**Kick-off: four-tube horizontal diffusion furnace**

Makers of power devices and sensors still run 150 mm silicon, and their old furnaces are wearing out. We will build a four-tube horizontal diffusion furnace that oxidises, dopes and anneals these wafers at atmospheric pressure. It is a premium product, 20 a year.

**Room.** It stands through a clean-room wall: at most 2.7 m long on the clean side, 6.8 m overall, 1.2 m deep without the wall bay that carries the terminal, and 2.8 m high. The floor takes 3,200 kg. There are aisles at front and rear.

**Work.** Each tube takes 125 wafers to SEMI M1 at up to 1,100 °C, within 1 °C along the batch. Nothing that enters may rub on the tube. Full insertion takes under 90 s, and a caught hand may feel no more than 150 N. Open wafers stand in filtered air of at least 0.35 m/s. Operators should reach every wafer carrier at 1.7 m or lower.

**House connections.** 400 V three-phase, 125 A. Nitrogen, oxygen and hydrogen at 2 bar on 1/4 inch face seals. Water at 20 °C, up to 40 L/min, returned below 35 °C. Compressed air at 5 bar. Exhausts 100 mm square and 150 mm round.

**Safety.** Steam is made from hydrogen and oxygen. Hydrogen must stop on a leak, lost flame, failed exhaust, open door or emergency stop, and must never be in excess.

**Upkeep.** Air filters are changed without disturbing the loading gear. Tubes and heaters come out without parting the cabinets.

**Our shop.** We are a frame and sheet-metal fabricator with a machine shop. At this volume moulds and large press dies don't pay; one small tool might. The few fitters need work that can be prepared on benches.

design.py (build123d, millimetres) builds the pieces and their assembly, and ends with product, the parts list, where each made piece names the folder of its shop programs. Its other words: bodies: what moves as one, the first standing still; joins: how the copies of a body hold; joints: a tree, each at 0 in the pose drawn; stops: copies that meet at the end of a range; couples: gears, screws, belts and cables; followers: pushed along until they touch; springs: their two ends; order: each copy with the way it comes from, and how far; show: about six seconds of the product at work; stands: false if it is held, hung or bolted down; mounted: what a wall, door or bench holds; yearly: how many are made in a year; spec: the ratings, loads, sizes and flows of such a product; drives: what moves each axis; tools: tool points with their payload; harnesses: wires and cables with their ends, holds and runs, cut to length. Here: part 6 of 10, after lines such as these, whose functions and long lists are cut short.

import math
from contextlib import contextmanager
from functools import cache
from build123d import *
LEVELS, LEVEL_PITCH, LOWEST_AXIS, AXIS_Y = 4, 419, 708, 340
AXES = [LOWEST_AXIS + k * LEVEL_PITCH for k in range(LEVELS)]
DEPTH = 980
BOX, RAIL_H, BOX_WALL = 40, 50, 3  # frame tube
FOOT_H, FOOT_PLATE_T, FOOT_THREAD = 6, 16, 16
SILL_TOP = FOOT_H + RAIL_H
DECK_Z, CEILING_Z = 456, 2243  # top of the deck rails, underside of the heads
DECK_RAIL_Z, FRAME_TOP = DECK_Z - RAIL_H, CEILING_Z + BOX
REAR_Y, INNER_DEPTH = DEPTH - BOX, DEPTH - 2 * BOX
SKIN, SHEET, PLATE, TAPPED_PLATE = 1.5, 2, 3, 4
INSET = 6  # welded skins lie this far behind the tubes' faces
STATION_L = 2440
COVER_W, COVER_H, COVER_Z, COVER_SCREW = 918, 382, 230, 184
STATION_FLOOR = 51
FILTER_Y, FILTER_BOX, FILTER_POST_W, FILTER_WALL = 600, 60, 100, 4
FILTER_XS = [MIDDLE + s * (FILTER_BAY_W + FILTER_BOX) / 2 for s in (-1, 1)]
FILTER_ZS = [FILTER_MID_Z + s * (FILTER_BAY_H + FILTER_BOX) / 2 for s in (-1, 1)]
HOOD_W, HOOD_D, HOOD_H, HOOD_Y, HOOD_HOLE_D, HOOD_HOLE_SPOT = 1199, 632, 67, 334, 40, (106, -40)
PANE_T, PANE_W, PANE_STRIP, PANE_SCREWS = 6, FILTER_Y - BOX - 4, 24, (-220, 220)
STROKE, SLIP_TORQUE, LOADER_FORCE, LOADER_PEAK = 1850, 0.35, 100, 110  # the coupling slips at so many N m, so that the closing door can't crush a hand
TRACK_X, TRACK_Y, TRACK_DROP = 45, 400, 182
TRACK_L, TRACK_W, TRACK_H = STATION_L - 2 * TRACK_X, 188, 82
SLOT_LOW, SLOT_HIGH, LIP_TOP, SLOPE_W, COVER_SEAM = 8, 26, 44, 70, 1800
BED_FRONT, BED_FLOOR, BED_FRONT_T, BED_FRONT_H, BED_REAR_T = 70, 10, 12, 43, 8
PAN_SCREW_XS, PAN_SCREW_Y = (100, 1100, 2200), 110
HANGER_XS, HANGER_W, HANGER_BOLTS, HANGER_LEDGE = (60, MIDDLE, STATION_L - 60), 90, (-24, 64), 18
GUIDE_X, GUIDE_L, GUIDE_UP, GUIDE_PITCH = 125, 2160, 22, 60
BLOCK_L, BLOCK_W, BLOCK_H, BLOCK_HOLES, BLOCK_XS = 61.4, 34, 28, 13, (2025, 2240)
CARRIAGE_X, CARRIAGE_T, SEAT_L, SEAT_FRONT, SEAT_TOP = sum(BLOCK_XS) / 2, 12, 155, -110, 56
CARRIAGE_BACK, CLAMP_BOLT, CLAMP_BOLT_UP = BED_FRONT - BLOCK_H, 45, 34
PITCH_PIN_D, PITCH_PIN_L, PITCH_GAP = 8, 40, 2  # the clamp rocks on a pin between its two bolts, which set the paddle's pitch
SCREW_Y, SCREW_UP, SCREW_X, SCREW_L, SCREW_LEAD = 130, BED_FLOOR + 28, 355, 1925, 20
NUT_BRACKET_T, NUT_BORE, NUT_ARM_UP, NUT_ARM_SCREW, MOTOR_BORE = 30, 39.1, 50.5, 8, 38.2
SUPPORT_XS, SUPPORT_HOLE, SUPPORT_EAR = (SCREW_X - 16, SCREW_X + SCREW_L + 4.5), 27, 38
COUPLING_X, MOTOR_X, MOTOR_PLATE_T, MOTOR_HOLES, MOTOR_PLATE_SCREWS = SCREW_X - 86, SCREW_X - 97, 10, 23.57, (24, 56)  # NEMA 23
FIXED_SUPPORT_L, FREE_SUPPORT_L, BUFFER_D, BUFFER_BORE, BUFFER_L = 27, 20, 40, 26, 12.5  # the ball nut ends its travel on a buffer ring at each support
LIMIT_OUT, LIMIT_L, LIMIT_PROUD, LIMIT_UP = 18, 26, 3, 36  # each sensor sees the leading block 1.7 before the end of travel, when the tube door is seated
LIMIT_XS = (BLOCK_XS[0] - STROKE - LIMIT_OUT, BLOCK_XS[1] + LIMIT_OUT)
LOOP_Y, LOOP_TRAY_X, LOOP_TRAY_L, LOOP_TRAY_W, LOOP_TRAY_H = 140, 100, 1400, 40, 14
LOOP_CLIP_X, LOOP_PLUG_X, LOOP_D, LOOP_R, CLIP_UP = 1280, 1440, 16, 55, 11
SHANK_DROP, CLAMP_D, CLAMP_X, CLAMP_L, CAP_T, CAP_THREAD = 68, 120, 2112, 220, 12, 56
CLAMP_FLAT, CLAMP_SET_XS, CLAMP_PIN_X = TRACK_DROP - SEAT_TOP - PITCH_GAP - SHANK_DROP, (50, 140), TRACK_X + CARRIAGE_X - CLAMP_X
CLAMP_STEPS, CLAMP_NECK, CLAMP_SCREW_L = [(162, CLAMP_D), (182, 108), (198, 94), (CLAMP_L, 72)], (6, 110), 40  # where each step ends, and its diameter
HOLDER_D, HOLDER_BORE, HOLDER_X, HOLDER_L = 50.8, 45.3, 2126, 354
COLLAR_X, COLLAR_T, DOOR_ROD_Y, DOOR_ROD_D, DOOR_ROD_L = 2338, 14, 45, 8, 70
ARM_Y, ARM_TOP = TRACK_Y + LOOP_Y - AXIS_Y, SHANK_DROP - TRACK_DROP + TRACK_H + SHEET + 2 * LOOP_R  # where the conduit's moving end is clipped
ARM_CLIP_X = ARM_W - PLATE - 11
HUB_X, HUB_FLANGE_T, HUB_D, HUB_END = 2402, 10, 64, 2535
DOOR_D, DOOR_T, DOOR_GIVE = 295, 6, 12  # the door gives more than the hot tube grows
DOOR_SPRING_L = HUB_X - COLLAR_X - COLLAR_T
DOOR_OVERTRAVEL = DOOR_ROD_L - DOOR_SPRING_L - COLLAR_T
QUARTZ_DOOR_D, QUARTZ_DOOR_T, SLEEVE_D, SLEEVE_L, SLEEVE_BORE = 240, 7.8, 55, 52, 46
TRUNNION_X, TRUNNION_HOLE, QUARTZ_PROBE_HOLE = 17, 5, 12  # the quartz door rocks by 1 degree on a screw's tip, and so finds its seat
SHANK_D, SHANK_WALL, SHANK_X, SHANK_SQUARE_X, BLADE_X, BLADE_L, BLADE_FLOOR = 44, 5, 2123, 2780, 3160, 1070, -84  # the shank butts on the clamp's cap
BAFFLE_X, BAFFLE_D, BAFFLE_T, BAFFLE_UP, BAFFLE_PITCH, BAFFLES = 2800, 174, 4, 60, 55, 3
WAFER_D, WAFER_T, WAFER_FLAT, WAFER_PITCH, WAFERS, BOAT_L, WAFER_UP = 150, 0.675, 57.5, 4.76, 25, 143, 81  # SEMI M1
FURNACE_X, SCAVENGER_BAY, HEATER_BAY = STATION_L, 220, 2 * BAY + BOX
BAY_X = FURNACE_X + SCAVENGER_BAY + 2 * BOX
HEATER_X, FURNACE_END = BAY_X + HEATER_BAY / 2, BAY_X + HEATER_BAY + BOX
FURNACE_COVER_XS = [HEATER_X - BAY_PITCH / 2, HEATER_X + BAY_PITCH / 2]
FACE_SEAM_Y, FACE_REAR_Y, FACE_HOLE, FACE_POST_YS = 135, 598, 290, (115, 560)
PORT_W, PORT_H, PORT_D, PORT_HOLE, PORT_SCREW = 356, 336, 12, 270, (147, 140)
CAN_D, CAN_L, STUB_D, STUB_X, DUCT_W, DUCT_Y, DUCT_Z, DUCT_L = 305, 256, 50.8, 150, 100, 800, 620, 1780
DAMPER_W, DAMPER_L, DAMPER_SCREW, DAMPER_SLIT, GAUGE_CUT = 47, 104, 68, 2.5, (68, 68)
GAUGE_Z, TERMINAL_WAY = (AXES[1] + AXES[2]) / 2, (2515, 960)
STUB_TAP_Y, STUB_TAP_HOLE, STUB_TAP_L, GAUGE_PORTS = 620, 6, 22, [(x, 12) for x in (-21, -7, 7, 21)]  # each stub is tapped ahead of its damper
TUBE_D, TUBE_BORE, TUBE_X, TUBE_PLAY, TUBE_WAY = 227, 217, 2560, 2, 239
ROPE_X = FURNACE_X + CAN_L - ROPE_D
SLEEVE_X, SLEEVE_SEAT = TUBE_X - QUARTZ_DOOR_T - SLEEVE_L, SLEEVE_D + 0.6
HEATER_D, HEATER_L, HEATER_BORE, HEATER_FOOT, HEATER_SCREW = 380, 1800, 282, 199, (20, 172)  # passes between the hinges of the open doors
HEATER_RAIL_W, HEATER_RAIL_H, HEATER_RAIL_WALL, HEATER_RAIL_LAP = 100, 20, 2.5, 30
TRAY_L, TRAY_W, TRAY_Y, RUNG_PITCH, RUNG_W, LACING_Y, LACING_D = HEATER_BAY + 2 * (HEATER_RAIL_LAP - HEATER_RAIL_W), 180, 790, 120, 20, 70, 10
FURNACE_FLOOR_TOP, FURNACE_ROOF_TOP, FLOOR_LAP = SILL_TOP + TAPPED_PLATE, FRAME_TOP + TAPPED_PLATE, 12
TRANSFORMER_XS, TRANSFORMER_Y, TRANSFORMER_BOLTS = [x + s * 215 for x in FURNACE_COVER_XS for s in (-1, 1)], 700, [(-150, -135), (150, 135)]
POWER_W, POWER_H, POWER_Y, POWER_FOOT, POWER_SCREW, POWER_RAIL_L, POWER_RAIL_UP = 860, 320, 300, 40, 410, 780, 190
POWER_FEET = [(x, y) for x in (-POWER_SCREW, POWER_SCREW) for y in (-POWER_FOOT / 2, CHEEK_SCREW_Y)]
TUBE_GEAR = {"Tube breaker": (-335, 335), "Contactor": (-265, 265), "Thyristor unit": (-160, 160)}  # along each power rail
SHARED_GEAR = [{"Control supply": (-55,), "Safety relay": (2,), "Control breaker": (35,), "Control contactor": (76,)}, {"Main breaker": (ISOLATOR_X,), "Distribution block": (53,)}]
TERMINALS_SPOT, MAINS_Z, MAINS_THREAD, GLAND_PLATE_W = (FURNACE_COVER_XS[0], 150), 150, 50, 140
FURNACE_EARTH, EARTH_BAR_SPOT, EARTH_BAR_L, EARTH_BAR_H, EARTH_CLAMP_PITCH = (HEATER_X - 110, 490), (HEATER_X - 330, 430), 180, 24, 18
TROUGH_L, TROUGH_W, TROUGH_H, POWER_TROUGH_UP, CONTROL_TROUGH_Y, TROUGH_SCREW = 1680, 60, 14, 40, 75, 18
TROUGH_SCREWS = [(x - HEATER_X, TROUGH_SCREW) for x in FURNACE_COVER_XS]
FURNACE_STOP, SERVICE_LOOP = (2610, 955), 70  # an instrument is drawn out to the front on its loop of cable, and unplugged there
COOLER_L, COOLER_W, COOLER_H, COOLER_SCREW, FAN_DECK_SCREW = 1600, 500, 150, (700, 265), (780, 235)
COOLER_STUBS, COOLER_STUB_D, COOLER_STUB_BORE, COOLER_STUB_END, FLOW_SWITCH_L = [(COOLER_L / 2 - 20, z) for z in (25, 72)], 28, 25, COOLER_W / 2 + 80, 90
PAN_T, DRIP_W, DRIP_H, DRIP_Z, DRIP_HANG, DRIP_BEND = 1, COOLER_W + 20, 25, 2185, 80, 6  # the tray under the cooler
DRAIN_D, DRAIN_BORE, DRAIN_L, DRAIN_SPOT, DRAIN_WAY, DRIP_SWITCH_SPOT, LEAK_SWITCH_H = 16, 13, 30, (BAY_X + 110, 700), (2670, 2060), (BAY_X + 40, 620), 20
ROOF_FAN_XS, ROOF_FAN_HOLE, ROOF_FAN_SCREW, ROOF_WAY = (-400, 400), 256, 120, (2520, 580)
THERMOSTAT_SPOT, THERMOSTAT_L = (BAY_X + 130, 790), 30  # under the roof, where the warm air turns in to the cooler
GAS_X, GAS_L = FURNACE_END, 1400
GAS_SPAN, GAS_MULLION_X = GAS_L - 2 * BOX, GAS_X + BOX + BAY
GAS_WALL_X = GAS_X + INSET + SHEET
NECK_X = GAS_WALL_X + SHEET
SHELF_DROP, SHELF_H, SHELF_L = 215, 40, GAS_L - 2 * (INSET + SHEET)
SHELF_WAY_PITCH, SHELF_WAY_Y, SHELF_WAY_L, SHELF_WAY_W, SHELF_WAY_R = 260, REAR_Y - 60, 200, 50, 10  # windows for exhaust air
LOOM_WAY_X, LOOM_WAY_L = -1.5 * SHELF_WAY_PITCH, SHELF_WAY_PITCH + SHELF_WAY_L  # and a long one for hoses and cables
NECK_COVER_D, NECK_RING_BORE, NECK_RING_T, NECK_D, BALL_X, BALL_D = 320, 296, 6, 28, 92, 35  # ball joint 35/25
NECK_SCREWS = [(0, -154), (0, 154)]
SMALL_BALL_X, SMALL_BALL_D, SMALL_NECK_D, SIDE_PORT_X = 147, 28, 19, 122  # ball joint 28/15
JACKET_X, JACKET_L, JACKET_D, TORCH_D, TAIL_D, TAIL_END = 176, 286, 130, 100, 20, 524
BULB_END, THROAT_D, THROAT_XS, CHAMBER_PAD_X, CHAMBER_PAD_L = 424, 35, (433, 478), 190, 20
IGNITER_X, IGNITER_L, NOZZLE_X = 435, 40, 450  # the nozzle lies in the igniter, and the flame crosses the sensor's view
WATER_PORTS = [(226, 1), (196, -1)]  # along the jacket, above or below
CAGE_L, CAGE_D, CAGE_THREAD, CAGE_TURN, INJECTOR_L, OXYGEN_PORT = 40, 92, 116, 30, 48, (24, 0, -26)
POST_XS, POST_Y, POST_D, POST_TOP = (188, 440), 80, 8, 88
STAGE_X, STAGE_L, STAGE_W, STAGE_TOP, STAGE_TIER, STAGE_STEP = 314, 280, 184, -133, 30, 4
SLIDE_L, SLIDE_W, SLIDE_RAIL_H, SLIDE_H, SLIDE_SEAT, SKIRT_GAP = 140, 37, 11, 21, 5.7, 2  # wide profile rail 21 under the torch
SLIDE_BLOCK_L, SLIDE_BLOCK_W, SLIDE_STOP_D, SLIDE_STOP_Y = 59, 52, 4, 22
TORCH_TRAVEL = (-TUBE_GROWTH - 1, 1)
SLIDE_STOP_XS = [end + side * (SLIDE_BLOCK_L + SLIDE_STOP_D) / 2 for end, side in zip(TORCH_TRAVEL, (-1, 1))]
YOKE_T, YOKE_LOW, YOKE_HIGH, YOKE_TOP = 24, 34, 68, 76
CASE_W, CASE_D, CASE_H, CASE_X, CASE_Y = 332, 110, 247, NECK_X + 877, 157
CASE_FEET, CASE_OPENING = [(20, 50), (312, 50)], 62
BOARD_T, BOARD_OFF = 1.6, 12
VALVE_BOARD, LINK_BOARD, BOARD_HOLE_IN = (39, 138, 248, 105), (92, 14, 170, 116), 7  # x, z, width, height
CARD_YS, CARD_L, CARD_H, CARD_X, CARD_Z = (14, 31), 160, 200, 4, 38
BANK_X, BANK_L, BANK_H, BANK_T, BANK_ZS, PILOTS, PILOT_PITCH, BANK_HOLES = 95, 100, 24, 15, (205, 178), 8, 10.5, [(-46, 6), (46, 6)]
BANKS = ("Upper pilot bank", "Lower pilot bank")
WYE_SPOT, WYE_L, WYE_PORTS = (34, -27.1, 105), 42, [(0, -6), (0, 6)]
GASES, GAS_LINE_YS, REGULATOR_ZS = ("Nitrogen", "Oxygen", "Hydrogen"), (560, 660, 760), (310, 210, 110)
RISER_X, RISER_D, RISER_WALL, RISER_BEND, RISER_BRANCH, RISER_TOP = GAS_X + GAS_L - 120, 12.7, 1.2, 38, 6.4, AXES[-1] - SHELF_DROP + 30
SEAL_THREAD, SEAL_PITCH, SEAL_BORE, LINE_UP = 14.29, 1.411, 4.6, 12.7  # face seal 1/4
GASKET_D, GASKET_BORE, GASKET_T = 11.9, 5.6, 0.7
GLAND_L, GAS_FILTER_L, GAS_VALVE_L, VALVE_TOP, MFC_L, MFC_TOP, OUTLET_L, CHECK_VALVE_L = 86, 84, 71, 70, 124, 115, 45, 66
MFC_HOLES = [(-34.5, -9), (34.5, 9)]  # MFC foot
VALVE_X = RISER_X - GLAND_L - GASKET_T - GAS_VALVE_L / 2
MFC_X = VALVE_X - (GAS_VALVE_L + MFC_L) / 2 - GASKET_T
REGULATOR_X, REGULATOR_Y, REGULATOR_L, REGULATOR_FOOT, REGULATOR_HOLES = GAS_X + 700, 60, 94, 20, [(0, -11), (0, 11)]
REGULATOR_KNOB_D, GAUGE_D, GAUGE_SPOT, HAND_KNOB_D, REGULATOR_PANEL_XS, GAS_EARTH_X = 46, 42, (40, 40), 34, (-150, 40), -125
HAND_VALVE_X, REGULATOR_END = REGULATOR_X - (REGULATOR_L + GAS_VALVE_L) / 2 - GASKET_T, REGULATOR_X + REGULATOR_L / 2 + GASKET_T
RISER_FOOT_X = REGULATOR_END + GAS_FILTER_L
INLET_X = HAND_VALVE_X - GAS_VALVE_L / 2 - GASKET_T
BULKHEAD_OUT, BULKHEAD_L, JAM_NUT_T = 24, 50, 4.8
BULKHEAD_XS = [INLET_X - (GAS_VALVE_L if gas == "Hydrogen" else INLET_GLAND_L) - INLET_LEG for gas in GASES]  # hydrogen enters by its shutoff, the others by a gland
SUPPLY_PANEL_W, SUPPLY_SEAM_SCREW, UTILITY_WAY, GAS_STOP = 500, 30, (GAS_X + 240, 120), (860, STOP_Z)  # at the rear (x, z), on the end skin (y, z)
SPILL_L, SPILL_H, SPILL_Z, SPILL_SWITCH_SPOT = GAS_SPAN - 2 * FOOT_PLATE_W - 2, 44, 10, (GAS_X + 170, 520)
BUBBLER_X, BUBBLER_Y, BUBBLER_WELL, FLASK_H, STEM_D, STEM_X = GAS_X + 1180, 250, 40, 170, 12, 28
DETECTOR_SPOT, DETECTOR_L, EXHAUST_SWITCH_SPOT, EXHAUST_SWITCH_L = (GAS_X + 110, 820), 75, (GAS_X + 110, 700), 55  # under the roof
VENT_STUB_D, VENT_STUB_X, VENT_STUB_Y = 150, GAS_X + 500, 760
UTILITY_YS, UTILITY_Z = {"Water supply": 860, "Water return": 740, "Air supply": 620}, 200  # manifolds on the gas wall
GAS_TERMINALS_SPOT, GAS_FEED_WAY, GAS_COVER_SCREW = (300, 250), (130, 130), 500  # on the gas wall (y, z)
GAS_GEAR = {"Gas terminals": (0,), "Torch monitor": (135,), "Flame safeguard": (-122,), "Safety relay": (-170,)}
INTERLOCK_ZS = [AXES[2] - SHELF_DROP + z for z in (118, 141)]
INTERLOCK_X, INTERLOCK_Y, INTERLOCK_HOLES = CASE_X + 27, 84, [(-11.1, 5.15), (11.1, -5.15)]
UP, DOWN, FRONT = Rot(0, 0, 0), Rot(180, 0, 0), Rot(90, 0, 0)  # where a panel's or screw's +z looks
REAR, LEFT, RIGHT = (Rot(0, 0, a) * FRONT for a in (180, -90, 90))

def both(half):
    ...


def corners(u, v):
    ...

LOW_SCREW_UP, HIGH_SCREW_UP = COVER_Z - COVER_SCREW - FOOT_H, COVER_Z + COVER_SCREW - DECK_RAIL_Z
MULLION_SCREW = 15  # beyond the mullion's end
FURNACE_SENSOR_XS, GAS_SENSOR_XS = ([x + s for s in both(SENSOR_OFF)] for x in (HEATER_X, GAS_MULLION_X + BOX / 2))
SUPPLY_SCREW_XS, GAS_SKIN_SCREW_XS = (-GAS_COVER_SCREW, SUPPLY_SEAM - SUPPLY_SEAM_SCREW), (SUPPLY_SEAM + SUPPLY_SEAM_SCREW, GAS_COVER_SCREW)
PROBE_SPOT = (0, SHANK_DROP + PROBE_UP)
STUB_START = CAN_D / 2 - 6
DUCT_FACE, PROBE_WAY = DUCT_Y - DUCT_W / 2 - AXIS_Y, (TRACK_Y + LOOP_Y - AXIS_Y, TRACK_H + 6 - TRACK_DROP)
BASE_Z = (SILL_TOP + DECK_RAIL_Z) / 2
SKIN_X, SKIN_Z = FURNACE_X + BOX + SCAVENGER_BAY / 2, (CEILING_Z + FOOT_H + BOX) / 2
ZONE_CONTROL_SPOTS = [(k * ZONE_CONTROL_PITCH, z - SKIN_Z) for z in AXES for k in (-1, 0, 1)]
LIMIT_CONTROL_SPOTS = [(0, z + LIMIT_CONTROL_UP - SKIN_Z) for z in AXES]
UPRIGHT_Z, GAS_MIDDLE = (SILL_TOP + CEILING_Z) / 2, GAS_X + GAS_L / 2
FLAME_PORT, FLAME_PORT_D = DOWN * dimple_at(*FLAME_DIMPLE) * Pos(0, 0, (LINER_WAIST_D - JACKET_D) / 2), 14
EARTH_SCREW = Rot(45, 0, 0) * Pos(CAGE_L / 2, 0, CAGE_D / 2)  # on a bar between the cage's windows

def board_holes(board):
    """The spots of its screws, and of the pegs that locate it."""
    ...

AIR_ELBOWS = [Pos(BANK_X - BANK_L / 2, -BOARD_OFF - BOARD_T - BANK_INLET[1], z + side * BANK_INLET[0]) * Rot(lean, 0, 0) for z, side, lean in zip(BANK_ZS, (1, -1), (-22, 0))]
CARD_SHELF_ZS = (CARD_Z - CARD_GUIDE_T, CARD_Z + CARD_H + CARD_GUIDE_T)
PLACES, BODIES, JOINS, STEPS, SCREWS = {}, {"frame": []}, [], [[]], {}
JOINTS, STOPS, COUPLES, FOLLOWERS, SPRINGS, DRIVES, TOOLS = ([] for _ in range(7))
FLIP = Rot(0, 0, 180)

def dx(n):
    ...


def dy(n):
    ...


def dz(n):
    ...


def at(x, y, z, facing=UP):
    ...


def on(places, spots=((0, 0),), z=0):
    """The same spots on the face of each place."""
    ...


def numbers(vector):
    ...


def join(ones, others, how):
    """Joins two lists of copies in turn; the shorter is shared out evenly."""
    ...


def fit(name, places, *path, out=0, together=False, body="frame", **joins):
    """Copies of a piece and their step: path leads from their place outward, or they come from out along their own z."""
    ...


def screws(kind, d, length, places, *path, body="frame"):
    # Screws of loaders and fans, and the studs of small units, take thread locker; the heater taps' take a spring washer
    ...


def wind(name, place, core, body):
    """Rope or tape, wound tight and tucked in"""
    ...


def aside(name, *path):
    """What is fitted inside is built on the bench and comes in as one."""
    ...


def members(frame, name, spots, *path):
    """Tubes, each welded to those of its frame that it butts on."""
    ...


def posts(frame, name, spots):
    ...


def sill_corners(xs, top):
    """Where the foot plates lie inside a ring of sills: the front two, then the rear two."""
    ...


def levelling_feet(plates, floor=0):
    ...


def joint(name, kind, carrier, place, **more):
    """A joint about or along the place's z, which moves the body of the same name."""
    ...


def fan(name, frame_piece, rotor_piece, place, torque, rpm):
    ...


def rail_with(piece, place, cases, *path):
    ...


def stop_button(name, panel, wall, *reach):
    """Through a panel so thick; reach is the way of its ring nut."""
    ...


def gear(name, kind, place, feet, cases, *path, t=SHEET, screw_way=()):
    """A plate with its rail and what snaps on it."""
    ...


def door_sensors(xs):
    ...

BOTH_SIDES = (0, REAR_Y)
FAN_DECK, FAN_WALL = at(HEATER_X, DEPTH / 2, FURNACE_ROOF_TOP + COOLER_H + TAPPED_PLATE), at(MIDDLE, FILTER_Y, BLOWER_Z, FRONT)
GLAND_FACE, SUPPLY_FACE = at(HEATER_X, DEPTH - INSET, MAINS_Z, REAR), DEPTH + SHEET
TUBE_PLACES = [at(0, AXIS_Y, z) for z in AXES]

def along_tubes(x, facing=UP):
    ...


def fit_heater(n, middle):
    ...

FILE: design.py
def fit_scavengers(uprights):
    faces = fit("Scavenger face", along_tubes(FURNACE_X), dx(-20))
    for upright in uprights:
        join(faces, [upright], "weld")
    fit("Scavenger surround", at(FURNACE_X, 0, DECK_Z), dx(-20), weld=uprights)
    cans = fit("Scavenger can", along_tubes(FURNACE_X), dx(400), dy(-600), weld=faces)
    fit("Scavenger back", along_tubes(FURNACE_X + CAN_L), dx(200), dy(-600), weld=cans)
    stubs = fit("Exhaust stub", on(TUBE_PLACES, [(FURNACE_X + STUB_X, STUB_START)]), dy(520), weld=cans)
    fit("Pressure tap", [at(FURNACE_X + STUB_X - STUB_D / 2, STUB_TAP_Y, z, LEFT) for z in AXES], out=200, weld=stubs)
    duct = fit("Exhaust duct", at(FURNACE_X + STUB_X - DUCT_W / 2, DUCT_Y - DUCT_W / 2, DUCT_Z), dy(10), dz(DUCT_L), weld=stubs)
    fit("Duct cap", at(FURNACE_X + STUB_X, DUCT_Y, DUCT_Z), dy(250), weld=duct)
    dampers = [axis * at(FURNACE_X + STUB_X, DUCT_FACE, 0, FRONT) for axis in TUBE_PLACES]
    fit("Damper", dampers, dz(30), dx(300))
    screws("Button", 5, 10, on(dampers, [(0, DAMPER_SCREW)], SHEET), dx(300))
    plates = along_tubes(FURNACE_X - SHEET - PORT_D, LEFT)
    fit("Door plate", plates, out=30)
    fit("Plate screw", plates, out=22)
    return faces


def fit_furnace():
    frame, post_xs = {}, (FURNACE_X, BAY_X - BOX, FURNACE_END - BOX)
    sills = members(frame, "Cross sill", [(post_xs[1], BOX, FOOT_H)])
    inner_posts = posts(frame, "Corner post", [(post_xs[1], y) for y in BOTH_SIDES])
    long_sills = members(frame, "Furnace sill", [(BAY_X, y, FOOT_H) for y in BOTH_SIDES], dx(20))
    floor = fit("Furnace floor", at(HEATER_X, DEPTH / 2, SILL_TOP), dz(20), dx(300), weld=long_sills)
    members(frame, "Scavenger rail", [(FURNACE_X + BOX, y, z) for y in BOTH_SIDES for z in (FOOT_H, CEILING_Z)], dx(-20))
    members(frame, "Furnace deck rail", [(BAY_X, 0, DECK_RAIL_Z)], dx(20))
    rear_rail = members(frame, "Rear deck rail", [(BAY_X, REAR_Y, DECK_RAIL_Z)], dx(20))
    heads = members(frame, "Furnace head", [(BAY_X, y, CEILING_Z) for y in BOTH_SIDES], dx(20))
    posts(frame, "Corner post", [(x, y) for x in post_xs[::2] for y in BOTH_SIDES])
    sills += members(frame, "Cross sill", [(x, BOX, FOOT_H) for x in post_xs[::2]], dz(-60))
    cross_heads = members(frame, "Cross head", [(x, BOX, CEILING_Z) for x in post_xs], dz(60))
    bearers = fit("Floor bearer", [at(HEATER_X, TRANSFORMER_Y, FOOT_H, turn) * Pos(-HEATER_BAY / 2, TRANSFORMER_BOLTS[0][1] - BOX / 2) for turn in (UP, FLIP)], dz(-60))
    join(2 * bearers, sills[::2], "weld")
    join(floor, sills[::2] + bearers, "weld")
    foot_plates = sill_corners((BAY_X, post_xs[2]), SILL_TOP)
    plates = fit("Foot plate", foot_plates, dz(-60), weld=long_sills)
    join(plates, [sills[k] for k in (0, 2, 2, 0)], "weld")
    fit("Gland plate", GLAND_FACE * Pos(0, BASE_Z - MAINS_Z), out=20, weld=long_sills[1:] + rear_rail)
    fit("Earth stud", at(*FURNACE_EARTH, FURNACE_FLOOR_TOP), dz(20), dy(-250), weld=floor)
    faces = fit_scavengers(members(frame, "Upright", [(FURNACE_X, y, SILL_TOP) for y in FACE_POST_YS], dx(-60)))
    tops = [z - HEATER_FOOT for z in AXES]
    rails = members(frame, "Heater rail", [(BAY_X - HEATER_RAIL_LAP, BOX, z - HEATER_RAIL_H) for z in tops], dx(2000))
    ladders = fit("Cable ladder", [at(HEATER_X, TRAY_Y, z) for z in tops], dx(2000), weld=rails)
    bars = fit("Lacing bar", [at(HEATER_X - TRAY_L / 2, LACING_Y, z - HEATER_RAIL_H / 2) for z in tops], dx(2000), weld=rails)
    rails = members(frame, "Heater rail", [(HEATER_X + TRAY_L / 2, BOX, z - HEATER_RAIL_H) for z in tops], dx(100))
    join(ladders + bars, 2 * rails, "weld")
    fit("Door mullion", at(HEATER_X, DEPTH, DECK_Z, FLIP), dy(40), weld=rear_rail + heads[1:])
    members(frame, "Stile", [(HEATER_X - BOX / 2, 0, SILL_TOP)], dy(-60))
    panel = fit("Zone panel", at(SKIN_X, INSET, SKIN_Z, FRONT), out=20, weld=inner_posts[:1])
    skin = fit("Scavenger skin", at(SKIN_X, DEPTH - INSET, SKIN_Z, REAR), out=20, weld=inner_posts[1:])
    with aside("drip tray", dz(150)):
        pan = fit("Drip tray", at(HEATER_X, DEPTH / 2, DRIP_Z), weld=cross_heads[1:])
        fit("Drain stub", at(*DRAIN_SPOT, DRIP_Z + PAN_T, DOWN), out=20, weld=pan)
    roof = at(HEATER_X, DEPTH / 2, FRAME_TOP)
    lid = fit("Furnace roof", roof, dz(150), weld=heads)

    fit("Plate grommet", at(*ROOF_WAY, FURNACE_ROOF_TOP), out=20, snap=lid)
    fit("Small grommet", [axis * at(FURNACE_X - SHEET, *PROBE_WAY, LEFT) for axis in TUBE_PLACES], out=20, snap=faces)
    fit("Small grommet", at(TERMINAL_WAY[0], INSET, TERMINAL_WAY[1], FRONT), out=20, snap=panel)
    fit("Grommet", at(DRAIN_WAY[0], DEPTH - INSET, DRAIN_WAY[1], REAR), out=20, snap=skin)
    fit("Leak switch", at(*DRIP_SWITCH_SPOT, DRIP_Z + PAN_T), dz(DRIP_H + 2), dy(400), glue=pan)
    fit("Cabinet thermostat", at(*THERMOSTAT_SPOT, FRAME_TOP, DOWN), dy(300), out=60)
    stop_button("furnace emergency off", at(FURNACE_STOP[0], INSET, FURNACE_STOP[1], FRONT), SHEET, dz(40), dx(300), dy(-100))
    fit("Mains gland", GLAND_FACE, out=30)
    fit("Gland nut", GLAND_FACE * at(0, 0, -TAPPED_PLATE, DOWN), dx(200), dy(100), out=15)
    fit("Earth bar", at(*EARTH_BAR_SPOT, FURNACE_FLOOR_TOP), dz(20), dy(-500))
    fit("Transformer", [at(x, TRANSFORMER_Y, FURNACE_FLOOR_TOP) for x in TRANSFORMER_XS], dz(15), dy(450))
    for k, (x, shared) in enumerate(zip(FURNACE_COVER_XS, SHARED_GEAR), 1):
        gear(f"power plate {k}", "Power", at(x, POWER_Y, FURNACE_FLOOR_TOP), POWER_FEET, TUBE_GEAR | shared, dz(13), t=PLATE, screw_way=(dz(POWER_H + 2), dy(-400)))
    troughs = [at(HEATER_X, POWER_Y, FURNACE_FLOOR_TOP + POWER_TROUGH_UP, FRONT), at(HEATER_X, CONTROL_TROUGH_Y, FURNACE_FLOOR_TOP, FLIP)]
    fit("Cable trough", troughs, dx(2000))
    screws("Button", 4, 8, on(troughs, TROUGH_SCREWS, SHEET))
    door_sensors(FURNACE_SENSOR_XS)
    levelling_feet(foot_plates, TAPPED_PLATE)
    rail_with("Drive rail", at(*TERMINALS_SPOT, FURNACE_FLOOR_TOP), {"Control terminals": (0,)}, dy(-300))
    cooler = fit("Air cooler", on(roof, z=TAPPED_PLATE), dz(150))
    fit("Flow switch", roof * Pos(COOLER_STUBS[1][0], COOLER_STUB_END, TAPPED_PLATE + COOLER_STUBS[1][1]), dy(40), crimp=cooler)
    fit("Fan deck", FAN_DECK, dz(20))
    fit("Junction box", FAN_DECK, out=20)
    screws("Button", 5, 10, on(FAN_DECK, corners(*FAN_DECK_SCREW)))
    for k, place in enumerate(on(FAN_DECK, [(x, 0) for x in ROOF_FAN_XS]), 1):
        fan(f"roof fan {k}", "Roof fan frame", "Roof fan rotor", place, 0.3, 2400)
    fit("Zone controller", on(at(SKIN_X, INSET, SKIN_Z, FRONT), ZONE_CONTROL_SPOTS), out=100, snap=panel)
    fit("Limit controller", on(at(SKIN_X, INSET, SKIN_Z, FRONT), LIMIT_CONTROL_SPOTS), out=100, snap=panel)
    fit("Exhaust gauge", at(SKIN_X, INSET, GAUGE_Z, FRONT), out=100, snap=panel)

    for n, axis in enumerate(TUBE_PLACES, 1):
        fit_heater(n, axis * Pos(HEATER_X, 0, TUBE_PLAY))
        with aside(f"tube {n}", dx(-2400)):
            tube = fit("Process tube", axis * Pos(TUBE_X, 0), body=f"torch {n}")  # lies in its end blocks, and slides in them
            wind("Tube collar", axis * Pos(ROPE_X, 0), tube, f"torch {n}")
    tabs = [at(HEATER_X, -PLATE, CEILING_Z, FRONT), at(HEATER_X, -PLATE, DECK_Z, FRONT * FLIP)]
    with aside("front mullion", dy(-40)):
        mullion = fit("Door mullion", at(HEATER_X, 0, DECK_Z))
        fit("Mullion tab", tabs, out=10, weld=mullion)
    screws("Button", 6, 12, on(tabs, [(0, MULLION_SCREW)]))


# ---------------------------------------------------------------- gas cabinet
def fit_torch(n, neck):
    tube, stage, slide = [f"Process tube-{n}"], neck * Pos(STAGE_X, 0), f"torch {n}"
    jacket, cage = neck * Pos(JACKET_X, 0), neck * Pos(JACKET_X + JACKET_L, 0) * Rot(CAGE_TURN, 0, 0)
    fit("Neck cover", neck * Pos(-SHEET, 0), dx(130), dy(-550))
    fit("Neck ring", neck, dx(130), dy(-550))
    screws("Button", 4, 12, on(neck * at(NECK_RING_T, 0, 0, RIGHT), NECK_SCREWS), dx(130), dy(-550))
    fit("Neck collar", neck, glue=[f"Neck cover-{n}"])  # cemented to the cover; the neck slides through it
    STEPS[-1][-1]["in_place"] = "wound"
    rail = fit("Slide rail", on(stage, z=-SHELF_DROP), dz(10), dy(-400))
    adapter = fit("Neck adapter", neck * Pos(BALL_X, 0), dx(20), dy(-400), body=slide)
    with aside(slide, dx(105), dz(15), dy(-450)):
        liner = fit("Jacket liner", jacket, body=slide)
        skins = fit("Jacket skin", jacket, dy(-80), body=slide, weld=liner)
        skins += fit("Rear jacket skin", jacket, dy(80), body=slide, weld=liner + skins)
        elbows = fit("Water elbow", [jacket * at(x, 0, side * JACKET_D / 2, UP if side > 0 else DOWN) * FLIP for x, side in WATER_PORTS], out=20, body=slide)
        join(2 * elbows, skins, "weld")
        fit("Flame sensor", jacket * FLAME_PORT, out=40, body=slide, weld=skins[1:])
        with aside(f"torch chamber {n}", dx(-400)):
            chamber = fit("Torch chamber", neck * Pos(SMALL_BALL_X, 0), body=slide)
            join(wind("Chamber pad", neck * Pos(CHAMBER_PAD_X, 0), chamber, slide), liner, "press")
        fit("Igniter", neck * Pos(IGNITER_X, 0), dx(110), body=slide)
        fit("Injector cage", cage, dx(110), body=slide)
        screws("Button", 4, 6, on(cage * EARTH_SCREW, z=1), body=slide)
        injector = fit("Injector", neck * Pos(TAIL_END, 0), dx(100), body=slide)
        fit("Injector clamp", neck * Pos(TAIL_END, 0), dz(-60), body=slide, clamp=chamber + injector)
        yokes = on(neck, [(x, 0) for x in POST_XS])
        fit("Torch yoke", yokes, dz(60), body=slide)
        screws("Button", 5, 20, on(yokes, z=YOKE_TOP), body=slide)
        with aside(f"torch stand {n}", dz(-200)):
            fit("Torch base", on(stage, z=STAGE_TOP), body=slide)
            runner = fit("Slide block", on(stage, z=-SHELF_DROP), dz(-30), body=slide)
            fit("Torch post", on(neck, [(x, y) for x in POST_XS for y in both(POST_Y)], STAGE_TOP), dz(20), body=slide)
        screws("Set", 5, 8, [yoke * at(0, -STAGE_W / 2, (YOKE_LOW + YOKE_HIGH) / 2, FRONT) for yoke in yokes], body=slide)
    stop = screws("Button", SLIDE_STOP_D, 12, stage * at(SLIDE_STOP_XS[1], -SLIDE_STOP_Y, -SHELF_DROP - SHEET, DOWN), dz(-SHELF_H - RAIL_H), dy(-400))
    fit("Neck clamp", neck * Pos(BALL_X, 0), dz(-60), dy(-400), body=slide, clamp=tube + adapter)
    fit("Torch clamp", neck * Pos(SMALL_BALL_X, 0), dz(-60), dy(-400), body=slide, clamp=adapter + chamber)
    joint(slide, "slide", "frame", stage * at(0, 0, SLIDE_RAIL_H / 2 - SHELF_DROP, RIGHT), range=list(TORCH_TRAVEL), holds_by="load")
    STOPS.extend({"joint": slide, "at": end, "between": [*runner, other]} for end, other in zip(TORCH_TRAVEL, rail + stop))


def fit_board(piece, board, case):
    fit(f"{piece} frame", case * FRONT, out=20)
    fit(piece, case * at(board[0], -BOARD_OFF, board[1], FRONT), out=30)
    screws("Pan", 3, 16, on(case * at(0, -BOARD_OFF - BOARD_T, 0, FRONT), board_holes(board)[0]))


def fit_controller(n, case):
    bank_y = -BOARD_OFF - BOARD_T
    with aside(f"controller {n}", dy(-300)):
        shell = fit("Controller case", case)
        fit("Controller front", case * at(CASE_W / 2, CASE_D, CASE_H / 2, REAR), out=20, weld=shell)
        cage = fit("Card cage", case, dx(180), weld=shell)
        guides = [fit("Card guide", case * at(0, sum(CARD_YS) / 2, z, facing), dx(180), out=8, snap=cage)[0] for z, facing in zip(CARD_SHELF_ZS, (UP, DOWN))]
        cards = [fit(piece, case * at(CARD_X + CARD_L, y - BOARD_T / 2, CARD_Z, REAR), dx(180), snap=guides)[0] for piece, y in zip(("Analogue card", "Processor card"), CARD_YS)]
        fit("Card ejector", case * Pos(CARD_X, 0, CARD_Z), dx(20), snap=cards)
        fit("Case plug", on(case, z=CASE_H), out=15, snap=shell)
        fit_board("Valve board", VALVE_BOARD, case)
        for bank, z, turn in zip(BANKS, BANK_ZS, (UP, FLIP)):
            fit(bank, case * at(BANK_X, bank_y, z, FRONT * turn), out=40)
        fit_board("Link board", LINK_BOARD, case)
        elbows = fit("Air elbow", [case * place for place in AIR_ELBOWS], dx(60))
        link = fit("Air link", case * Pos(WYE_SPOT) * Pos(*WYE_PORTS[1], -14), dz(-15), dx(60), press=elbows[1:])
        fit("Air wye", case * Pos(WYE_SPOT), dz(-15), dx(60), press=link)
    for spot, way in zip(CASE_FEET, (1, -1)):
        screws("Button", 4, 8, on(case, [spot], SKIN), dx(way * 30), dy(-150))


def fit_riser(k, gas):
    """Cap, branch glands and filter are welded on at the bench; the whole goes up through the shelves while the frame lies on its back."""
    y, branches = GAS_LINE_YS[k], [UP, Rot(0, 0, 90)][:1 + (gas == "Nitrogen")]
    with aside(f"{gas.lower()} riser", dz(-RISER_TOP - 10)):
        riser = fit(f"{gas} riser", at(RISER_X, y, REGULATOR_ZS[k]))
        fit("Riser cap", at(RISER_X, y, RISER_TOP), out=20, weld=riser)
        for turn, way in zip(branches, (dx(-20), dy(-20))):
            fit("Branch gland", [at(RISER_X, y, z - SHELF_DROP + LINE_UP, turn) for z in AXES], way, weld=riser)
        fit("Gas filter", at(RISER_FOOT_X, REGULATOR_Y, REGULATOR_ZS[k], FRONT * FLIP), dx(-20), weld=riser)


def fit_gas_lines(z):
    def lines(x):
        return [at(x, y, z + LINE_UP) for y in GAS_LINE_YS]

    fit("Gas valve", lines(VALVE_X), dx(-20), dy(450))
    fit("Purge valve", lines(RISER_X)[0] * Rot(0, 0, 90) * Pos(VALVE_X - RISER_X, 0), dy(-560))
    fit("Flow controller", lines(MFC_X), dx(-20), dz(90), dx(60), dy(450))
    screws("Button", 4, 8, [place * DOWN for place in on(lines(MFC_X), MFC_HOLES, -LINE_UP - SHEET)], dz(-SHELF_H - RAIL_H), dy(450))
    nitrogen, oxygen, hydrogen = lines(MFC_X - MFC_L / 2 - GASKET_T)
    fit("Check valve", nitrogen, dx(-140), dy(450))
    fit("Oxygen switch", oxygen, dx(-140), dy(450))
    fit("Purge check valve", hydrogen, dx(-140), dy(450))


def fit_regulators():
    def sticks(x):
        return [at(x, REGULATOR_Y, z, FRONT) for z in REGULATOR_ZS]

    fit("Regulator", sticks(REGULATOR_X), dx(-15), dy(-100))
    screws("Button", 5, 10, [place * DOWN for place in on(sticks(REGULATOR_X), REGULATOR_HOLES, -REGULATOR_FOOT - SHEET)], dy(40), dz(-400))
    fit("Hand valve", sticks(HAND_VALVE_X), dx(-15), dy(-100))
    for gas, x, inlet, z in zip(GASES, BULKHEAD_XS, sticks(INLET_X), REGULATOR_ZS):
        with aside(f"{gas.lower()} inlet", dx(-50), dy(DEPTH)):
            line = fit("Inlet pipe", at(x, REGULATOR_Y, z))
            if gas == "Hydrogen":  # shut off ahead of hand valve and regulator
                fit("Hydrogen shutoff", at(INLET_X - GAS_VALVE_L, REGULATOR_Y, z), dx(20), weld=line)
            else:
                fit("Inlet gland", inlet, dx(20), weld=line)
            fit("Bulkhead", at(x, DEPTH + BULKHEAD_OUT, z, Rot(0, 0, -90)), dy(20), weld=line)


def gas_rear_skin(piece, t, screw_xs):
    inside = at(GAS_MIDDLE, DEPTH, COVER_Z, FRONT)
    skin = fit(piece, inside, dy(40))
    screws("Button", 4, 8, [place * DOWN for place in on(inside, [(x, z) for x in screw_xs for z in both(COVER_SCREW)], -t)])
    return skin


def fit_gas_base():
    pan = fit("Spill tray", at(GAS_MIDDLE, DEPTH / 2, SPILL_Z, DOWN), dz(-60))
    for y, facing, way in ((BOX + PAN_T, REAR, -100), (REAR_Y - PAN_T, FRONT, 100)):
        screws("Button", 4, 8, [at(GAS_MIDDLE + x, y, FOOT_H + LOW_SCREW_UP, facing) for x in both(GAS_COVER_SCREW)], dz(30), dy(way))
    fit("Leak switch", at(*SPILL_SWITCH_SPOT, SPILL_Z + PAN_T), dz(60), dy(500), glue=pan)
    panel = gas_rear_skin("Supply panel", SHEET, SUPPLY_SCREW_XS)
    fit("Bulkhead nut", [at(x, SUPPLY_FACE, z, REAR) for x, z in zip(BULKHEAD_XS, REGULATOR_ZS)], out=30)
    fit("Grommet", at(UTILITY_WAY[0], SUPPLY_FACE, UTILITY_WAY[1], REAR), out=20, snap=panel)

def fit_gas_cabinet():
    frame, post_xs, roof = {}, (GAS_X, GAS_X + GAS_L - BOX), at(GAS_MIDDLE, DEPTH / 2, FRAME_TOP)
    with aside("gas cabinet", dx(200)):
        cross_sills = members(frame, "Cross sill", [(GAS_X, BOX, FOOT_H)])
        corner = posts(frame, "Corner post", [(GAS_X, y) for y in BOTH_SIDES])
        sills = members(frame, "Gas rail", [(GAS_X + BOX, y, FOOT_H) for y in BOTH_SIDES], dx(20))
        deck_rail = members(frame, "Gas deck rail", [(GAS_X + BOX, 0, DECK_RAIL_Z)], dx(20))
        rear_rail = members(frame, "Gas rear rail", [(GAS_X + BOX, REAR_Y, DECK_RAIL_Z)], dx(20))
        heads = members(frame, "Gas head", [(GAS_X + BOX, y, CEILING_Z) for y in BOTH_SIDES], dx(20))
        corner += posts(frame, "Corner post", [(post_xs[1], y) for y in BOTH_SIDES])
        cross_sills += members(frame, "Cross sill", [(post_xs[1], BOX, FOOT_H)], dx(60))
        foot_plates = sill_corners((GAS_X + BOX, post_xs[1]), SILL_TOP - INSET)
        join(2 * fit("Foot bar", foot_plates[::2], dz(-60), weld=cross_sills), sills, "weld")
        members(frame, "Cross head", [(x, BOX, CEILING_Z) for x in post_xs], dz(60))
        wall = fit("Gas wall", at(GAS_WALL_X, DEPTH / 2, UPRIGHT_Z, RIGHT), dx(-20), weld=corner[:2])
        shelves = fit("Gas shelf", [at(GAS_MIDDLE, DEPTH / 2, z - SHELF_DROP) for z in AXES], dx(GAS_L))
        fit("Shelf rib", [at(GAS_MIDDLE, AXIS_Y, z - SHELF_DROP) for z in AXES], dz(-SHELF_H), dx(GAS_L), weld=shelves)
        for post in corner:
            join(shelves, [post], "weld")
        fit("Gas end skin", at(GAS_X + GAS_L - INSET, DEPTH / 2, UPRIGHT_Z, RIGHT), out=20, weld=corner[2:])
        top = fit("Gas roof", roof, dz(20), weld=heads)
        fit("Vent stub", at(VENT_STUB_X, VENT_STUB_Y, FRAME_TOP + SHEET), dz(20), weld=top)
        mullion = fit("Door mullion", at(GAS_MULLION_X + BOX / 2, 0, DECK_Z), dy(-40), weld=deck_rail + heads[:1])
        fit("Door mullion", at(GAS_MULLION_X + BOX / 2, DEPTH, DECK_Z, FLIP), dy(40), weld=rear_rail + heads[1:])
        fit("Interlock bracket", at(INTERLOCK_X, INTERLOCK_Y, INTERLOCK_ZS[0]), dx(-60), dy(-100), weld=mullion)
        panel = fit("Regulator panel", at(REGULATOR_X, BOX, COVER_Z), dy(-100), weld=sills[:1] + deck_rail)
        fit("Earth stud", at(REGULATOR_X + GAS_EARTH_X, REGULATOR_Y + REGULATOR_FOOT + SHEET, COVER_Z, REAR), dz(-450), out=20, weld=panel)
        for k, gas in enumerate(GASES):
            fit_riser(k, gas)
        for z in (AXES[0], AXES[-1]):
            fit("Riser clamp", at(RISER_X, GAS_LINE_YS[1], z - SHELF_DROP - SHEET, DOWN), dz(-12), dx(30), dz(-100), dy(500), snap=[f"{gas} riser-1" for gas in GASES])
        fit_regulators()
        for z in AXES:
            fit_gas_lines(z - SHELF_DROP)
        for piece, y in zip(("Manifold", "Return manifold", "Manifold"), UTILITY_YS.values()):
            fit(piece, at(GAS_WALL_X, y, UTILITY_Z, RIGHT), dy(450), out=80)
        fit("Edge trim", [at(GAS_MIDDLE + LOOM_WAY_X, SHELF_WAY_Y, z - SHELF_DROP) for z in AXES], dz(15), dy(150), snap=shelves)
        fit("Hydrogen detector", at(*DETECTOR_SPOT, FRAME_TOP, DOWN), dy(300), out=60)
        fit("Exhaust switch", at(*EXHAUST_SWITCH_SPOT, FRAME_TOP, DOWN), dy(400), out=100)
        fit("Grommet", at(GAS_WALL_X - SHEET, *GAS_FEED_WAY, LEFT), out=20, snap=wall)
        rail_with("Control rail", at(GAS_WALL_X, *GAS_TERMINALS_SPOT, RIGHT), GAS_GEAR, dy(-550))
        fit_gas_base()
        levelling_feet(foot_plates)
        stop_button("gas emergency off", at(GAS_X + GAS_L - INSET, *GAS_STOP, RIGHT), SKIN, dy(200))
    for n, (z, shelf) in enumerate(zip(AXES, shelves), 1):
        fit_torch(n, at(NECK_X, AXIS_Y, z))
        fit_controller(n, at(CASE_X, CASE_Y, z - SHELF_DROP, FLIP))
        bath = fit("Bubbler bath", at(BUBBLER_X, BUBBLER_Y, z - SHELF_DROP), dz(10), dy(-400), rests=[shelf])
        well = at(BUBBLER_X, BUBBLER_Y, z - SHELF_DROP + BUBBLER_WELL)
        flask = fit("Bubbler flask", well, dz(115), dy(-400), rests=bath)
        fit("Bubbler valves", on(well, z=FLASK_H), dz(20), dy(-400), clamp=flask)
    door_sensors(GAS_SENSOR_XS)
    switches = [at(INTERLOCK_X, INTERLOCK_Y, z, REAR) for z in INTERLOCK_ZS]
    fit("Interlock switch", switches, out=20)
    fit("Interlock lever", switches, together=True)


# ---------------------------------------------------------------- loaders
def fit_screw_drive(n, track):
    slide, spin, line = f"loader {n}", f"screw {n}", track * Pos(0, SCREW_Y, SCREW_UP)
    fixed, free, nut_x = line * Pos(SUPPORT_XS[0], 0), line * Pos(SUPPORT_XS[1], 0), BLOCK_XS[1] - NUT_BRACKET_T / 2
    with aside(f"ball screw {n}", dz(100)):
        screw = fit("Ball screw", line * Pos(SCREW_X, 0), body=spin)
        nut = fit("Ball nut", line * Pos(nut_x, 0), together=True, body=slide)
        fit("Nut bracket", line * Pos(BLOCK_XS[1], 0), dx(80), body=slide)
        with aside(f"fixed end {n}", dx(-90)):
            support = fit("Fixed support", fixed)
            fit("Fixed bearing", line * Pos(SCREW_X - 36, 0), together=True, body=spin, press=screw)
            buffers = fit("Buffer", fixed * Pos(FIXED_SUPPORT_L / 2, 0), dx(20), glue=support)
        with aside(f"free end {n}", dx(50)):
            support = fit("Free support", free)
            fit("Free bearing", line * Pos(SCREW_X + SCREW_L, 0), together=True, body=spin, press=screw)
            buffers += fit("Buffer", free * Pos(-FREE_SUPPORT_L / 2 - BUFFER_L, 0), dx(-20), glue=support)
        coupling = fit("Coupling", line * Pos(COUPLING_X, 0), dx(-20), body=spin, clamp=screw)
    with aside(f"motor {n}", dx(-12), dz(100)):
        fit("Motor plate", line * Pos(MOTOR_X, 0))
        motor = fit("Loader motor", line * at(MOTOR_X, 0, 0, RIGHT), dx(-30))
        motor += fit("Motor shaft", line * at(MOTOR_X, 0, 0, RIGHT), together=True, body=spin)
    join(coupling, motor[1:], "clamp")
    screws("Cap", 5, 20, [track * at(MOTOR_X + MOTOR_PLATE_T / 2, TRACK_W, z, REAR) for z in MOTOR_PLATE_SCREWS])
    joint(spin, "hinge", "frame", fixed * RIGHT)
    STOPS.extend({"joint": slide, "at": end, "between": [*nut, buffer]} for end, buffer in zip((-STROKE, 0), buffers))
    COUPLES.append({"follows": spin, "drive": slide, "ratio": -360 / SCREW_LEAD, "between": screw + nut, "unit": True})
    DRIVES.append({"joint": slide, "by": motor, "rated": LOADER_FORCE, "peak": LOADER_PEAK, "speed": 25, "brake": False})


def fit_track(n, track):
    slide, hangers = f"loader {n}", on(track, [(x - TRACK_X, TRACK_W) for x in HANGER_XS])
    way, plate = track * at(0, BED_FRONT, 0, FRONT), track * at(0, CARRIAGE_BACK - CARRIAGE_T, 0, FRONT)
    joint(slide, "slide", "frame", track * at(CARRIAGE_X, BED_FRONT, GUIDE_UP, RIGHT), range=[-STROKE, 0])
    fit("Track hanger", hangers[:2], dy(-40), dx(100), dy(-600))
    fit("Track hanger", hangers[2], dy(-40), dx(-100), dy(-600))
    screws("Button", 8, 20, [hanger * at(0, 0, HANGER_BOLTS[0], FRONT) for hanger in hangers])
    with aside(f"track {n}", dy(-650)):
        fit("Track bed", track)
        fit("Guide rail", on(way, [(GUIDE_X, GUIDE_UP)]), out=20)
        fit("Guide block", on(way, [(0, GUIDE_UP)]), dx(400), body=slide)
        fit("Limit sensor", on(way, [(x, LIMIT_UP) for x in LIMIT_XS], LIMIT_PROUD - LIMIT_L), dy(20), dz(60))
        fit_screw_drive(n, track)
        fit("Carriage", track * Pos(CARRIAGE_X, 0), dy(-20), body=slide)
        screws("Cap", 4, 16, on(plate, [(x + u, GUIDE_UP + v) for x in BLOCK_XS for u, v in corners(BLOCK_HOLES, BLOCK_HOLES)]), body=slide)
        screws("Cap", 5, 20, on(plate, [(BLOCK_XS[1] + u, NUT_ARM_UP) for u in both(NUT_ARM_SCREW)]), body=slide)
        fit("Track pan", track, dz(-20))
        screws("Button", 4, 8, [place * DOWN for place in on(track, [(x, PAN_SCREW_Y) for x in PAN_SCREW_XS])])
    screws("Button", 8, 30, [hanger * at(0, -BED_REAR_T, HANGER_BOLTS[1], FRONT) for hanger in hangers], dz(40), dy(-600))


def fit_track_covers(n, track):
    with aside(f"track cover {n}", dz(70), dy(-650)):
        cover = fit("Long track cover", track)
        fit("Loop tray", track * Pos(LOOP_TRAY_X, LOOP_Y, TRACK_H), dz(20), weld=cover)
        fit("Conduit clip", track * Pos(LOOP_CLIP_X, LOOP_Y, TRACK_H + SHEET), dz(30))
        fit("Probe socket", track * Pos(LOOP_PLUG_X, LOOP_Y, TRACK_H + SHEET), dz(30))
    fit("Short track cover", track * Pos(COVER_SEAM, 0), dz(70), dy(-650))
    fit("Track screw", on(track, z=TRACK_H), dz(70), dy(-650))


def fit_head(n, axis):
    slide, door, shank = f"loader {n}", f"tube door {n}", axis * Pos(0, 0, -SHANK_DROP)
    collar, rods = shank * Pos(COLLAR_X, 0), [shank * at(HUB_X, y, 0, LEFT) for y in both(DOOR_ROD_Y)]
    fit("Pitch pin", shank * at(CLAMP_X + CLAMP_PIN_X, PITCH_PIN_L / 2, -CLAMP_FLAT - PITCH_GAP / 2, FRONT), dz(20), dy(-400), body=slide)
    with aside(f"head {n}", dz(6), dx(-145), dz(23), dx(145 - STROKE), dy(-550)):
        holder = fit("Holder tube", shank * Pos(HOLDER_X, 0), body=slide)
        with aside(f"collar {n}", dx(160)):
            ring = fit("Spring collar", collar, body=slide)
            fit("Probe bracket", collar, dx(-40), body=slide, weld=ring)
            fit("Conduit clip", collar * Pos(ARM_CLIP_X, ARM_Y, ARM_TOP), dz(30), body=slide)
        screws("Set", 6, 30, collar * at(COLLAR_T / 2, 0, -HOLDER_D / 2 - 30, DOWN), body=slide)
        springs = fit("Door spring", rods, dx(160), body=slide)
        with aside(f"tube door {n}", dx(140)):
            hub = fit("Door hub", shank * Pos(HUB_X, 0), body=door)
            fit("Scavenger door", axis * Pos(HUB_X + HUB_FLANGE_T, 0), dx(140), body=door, weld=hub)
            fit("Door gland", shank * Pos(HUB_X + HUB_FLANGE_T, *PROBE_SPOT), dx(-60), body=door)
            with aside(f"quartz door {n}", dx(50)):
                sleeve = fit("Quartz sleeve", shank * Pos(SLEEVE_X, 0), body=door)
                seal = fit("Quartz door", axis * Pos(SLEEVE_X + SLEEVE_L, 0), dx(20), body=door, weld=sleeve)
            screws("Button", 4, 8, shank * at(SLEEVE_X + TRUNNION_X, -HUB_D / 2, 0, FRONT), body=door)
        pins = fit("Door rod", rods, out=100, body=door)
        fit("Paddle clamp", shank * Pos(CLAMP_X, 0), dx(-180), body=slide)
        fit("Clamp cap", shank * Pos(CLAMP_X, 0), dx(-20), body=slide)
        with aside(f"paddle {n}", dx(470)):
            paddle = fit("Paddle", shank * Pos(SHANK_X, 0), body=slide)
            fit("Shank sleeve", shank * Pos(HOLDER_X, 0), dx(-370), body=slide, press=paddle, clamp=holder)
        fit("Heat baffle", shank * Pos(BAFFLE_X, 0), dz(70), body=slide, rests=paddle)
        screws("Button", 8, CLAMP_SCREW_L, [shank * Pos(CLAMP_X + x, 0, HOLDER_D / 2 + CLAMP_SCREW_L) for x in CLAMP_SET_XS], body=slide)
        fit("Door probe", collar * Pos(-PLATE, *PROBE_SPOT), dx(-1100), body=slide)
        boat = fit("Wafer boat", axis * Pos(HEATER_X, 0, BLADE_FLOOR), dz(50), body=slide, rests=paddle)
        fit("Wafer lot", axis * Pos(HEATER_X, 0, BLADE_FLOOR + WAFER_UP), dz(50), body=slide, rests=boat)
    screws("Cap", 8, 40, [axis * at(TRACK_X + CARRIAGE_X + x, 0, CLAMP_BOLT_UP - TRACK_DROP, DOWN) for x in both(CLAMP_BOLT)], dz(-24), dy(-400), body=slide)
    joint(door, "slide", slide, shank * at(HUB_X, 0, 0, RIGHT), range=[-DOOR_GIVE, DOOR_OVERTRAVEL])
    STOPS.extend([{"joint": door, "at": -DOOR_GIVE, "between": hub + ring}, {"joint": door, "at": DOOR_OVERTRAVEL, "between": pins[:1] + ring}])
    FOLLOWERS.append({"joint": door, "between": seal + [f"Process tube-{n}"], "toward": 1})
    SPRINGS.extend({"copy": spring, "from": [slide, numbers((rod * Pos(0, 0, DOOR_SPRING_L)).position)], "to": [door, numbers(rod.position)]} for spring, rod in zip(springs, rods))
    TOOLS.append({"on": paddle[0], "at": numbers((axis * Pos(HEATER_X, 0, BLADE_FLOOR)).position), "payload_kg": 7})


# ---------------------------------------------------------------- load station
FILTER_FACES = [at(x, FILTER_Y, z, FRONT) for x in FILTER_XS for z in FILTER_ZS]
PANE_BAR_ZS = (DECK_Z + PANE_STRIP / 2, CEILING_Z - PANE_STRIP / 2)
HOOD_FRONT = HOOD_Y - HOOD_D / 2
STATION_FEET = sill_corners((BOX, STATION_L - BOX), STATION_FLOOR - TAPPED_PLATE)[:2]
STATION_FEET += [Pos(x, DEPTH - BOX) * plate for x, plate in zip(both(BOX), STATION_FEET)]  # the rear feet stand outside the welded plenum


def barred_post(frame, name, spot, x):
    """Its nut bar is slid in and plug welded on the bench."""
    with aside(name.lower(), dz(2300)):
        post = members(frame, name, [spot])
        fit("Nut bar", at(x, FILTER_Y + FILTER_WALL, 0), dz(1900), weld=post)
    return post
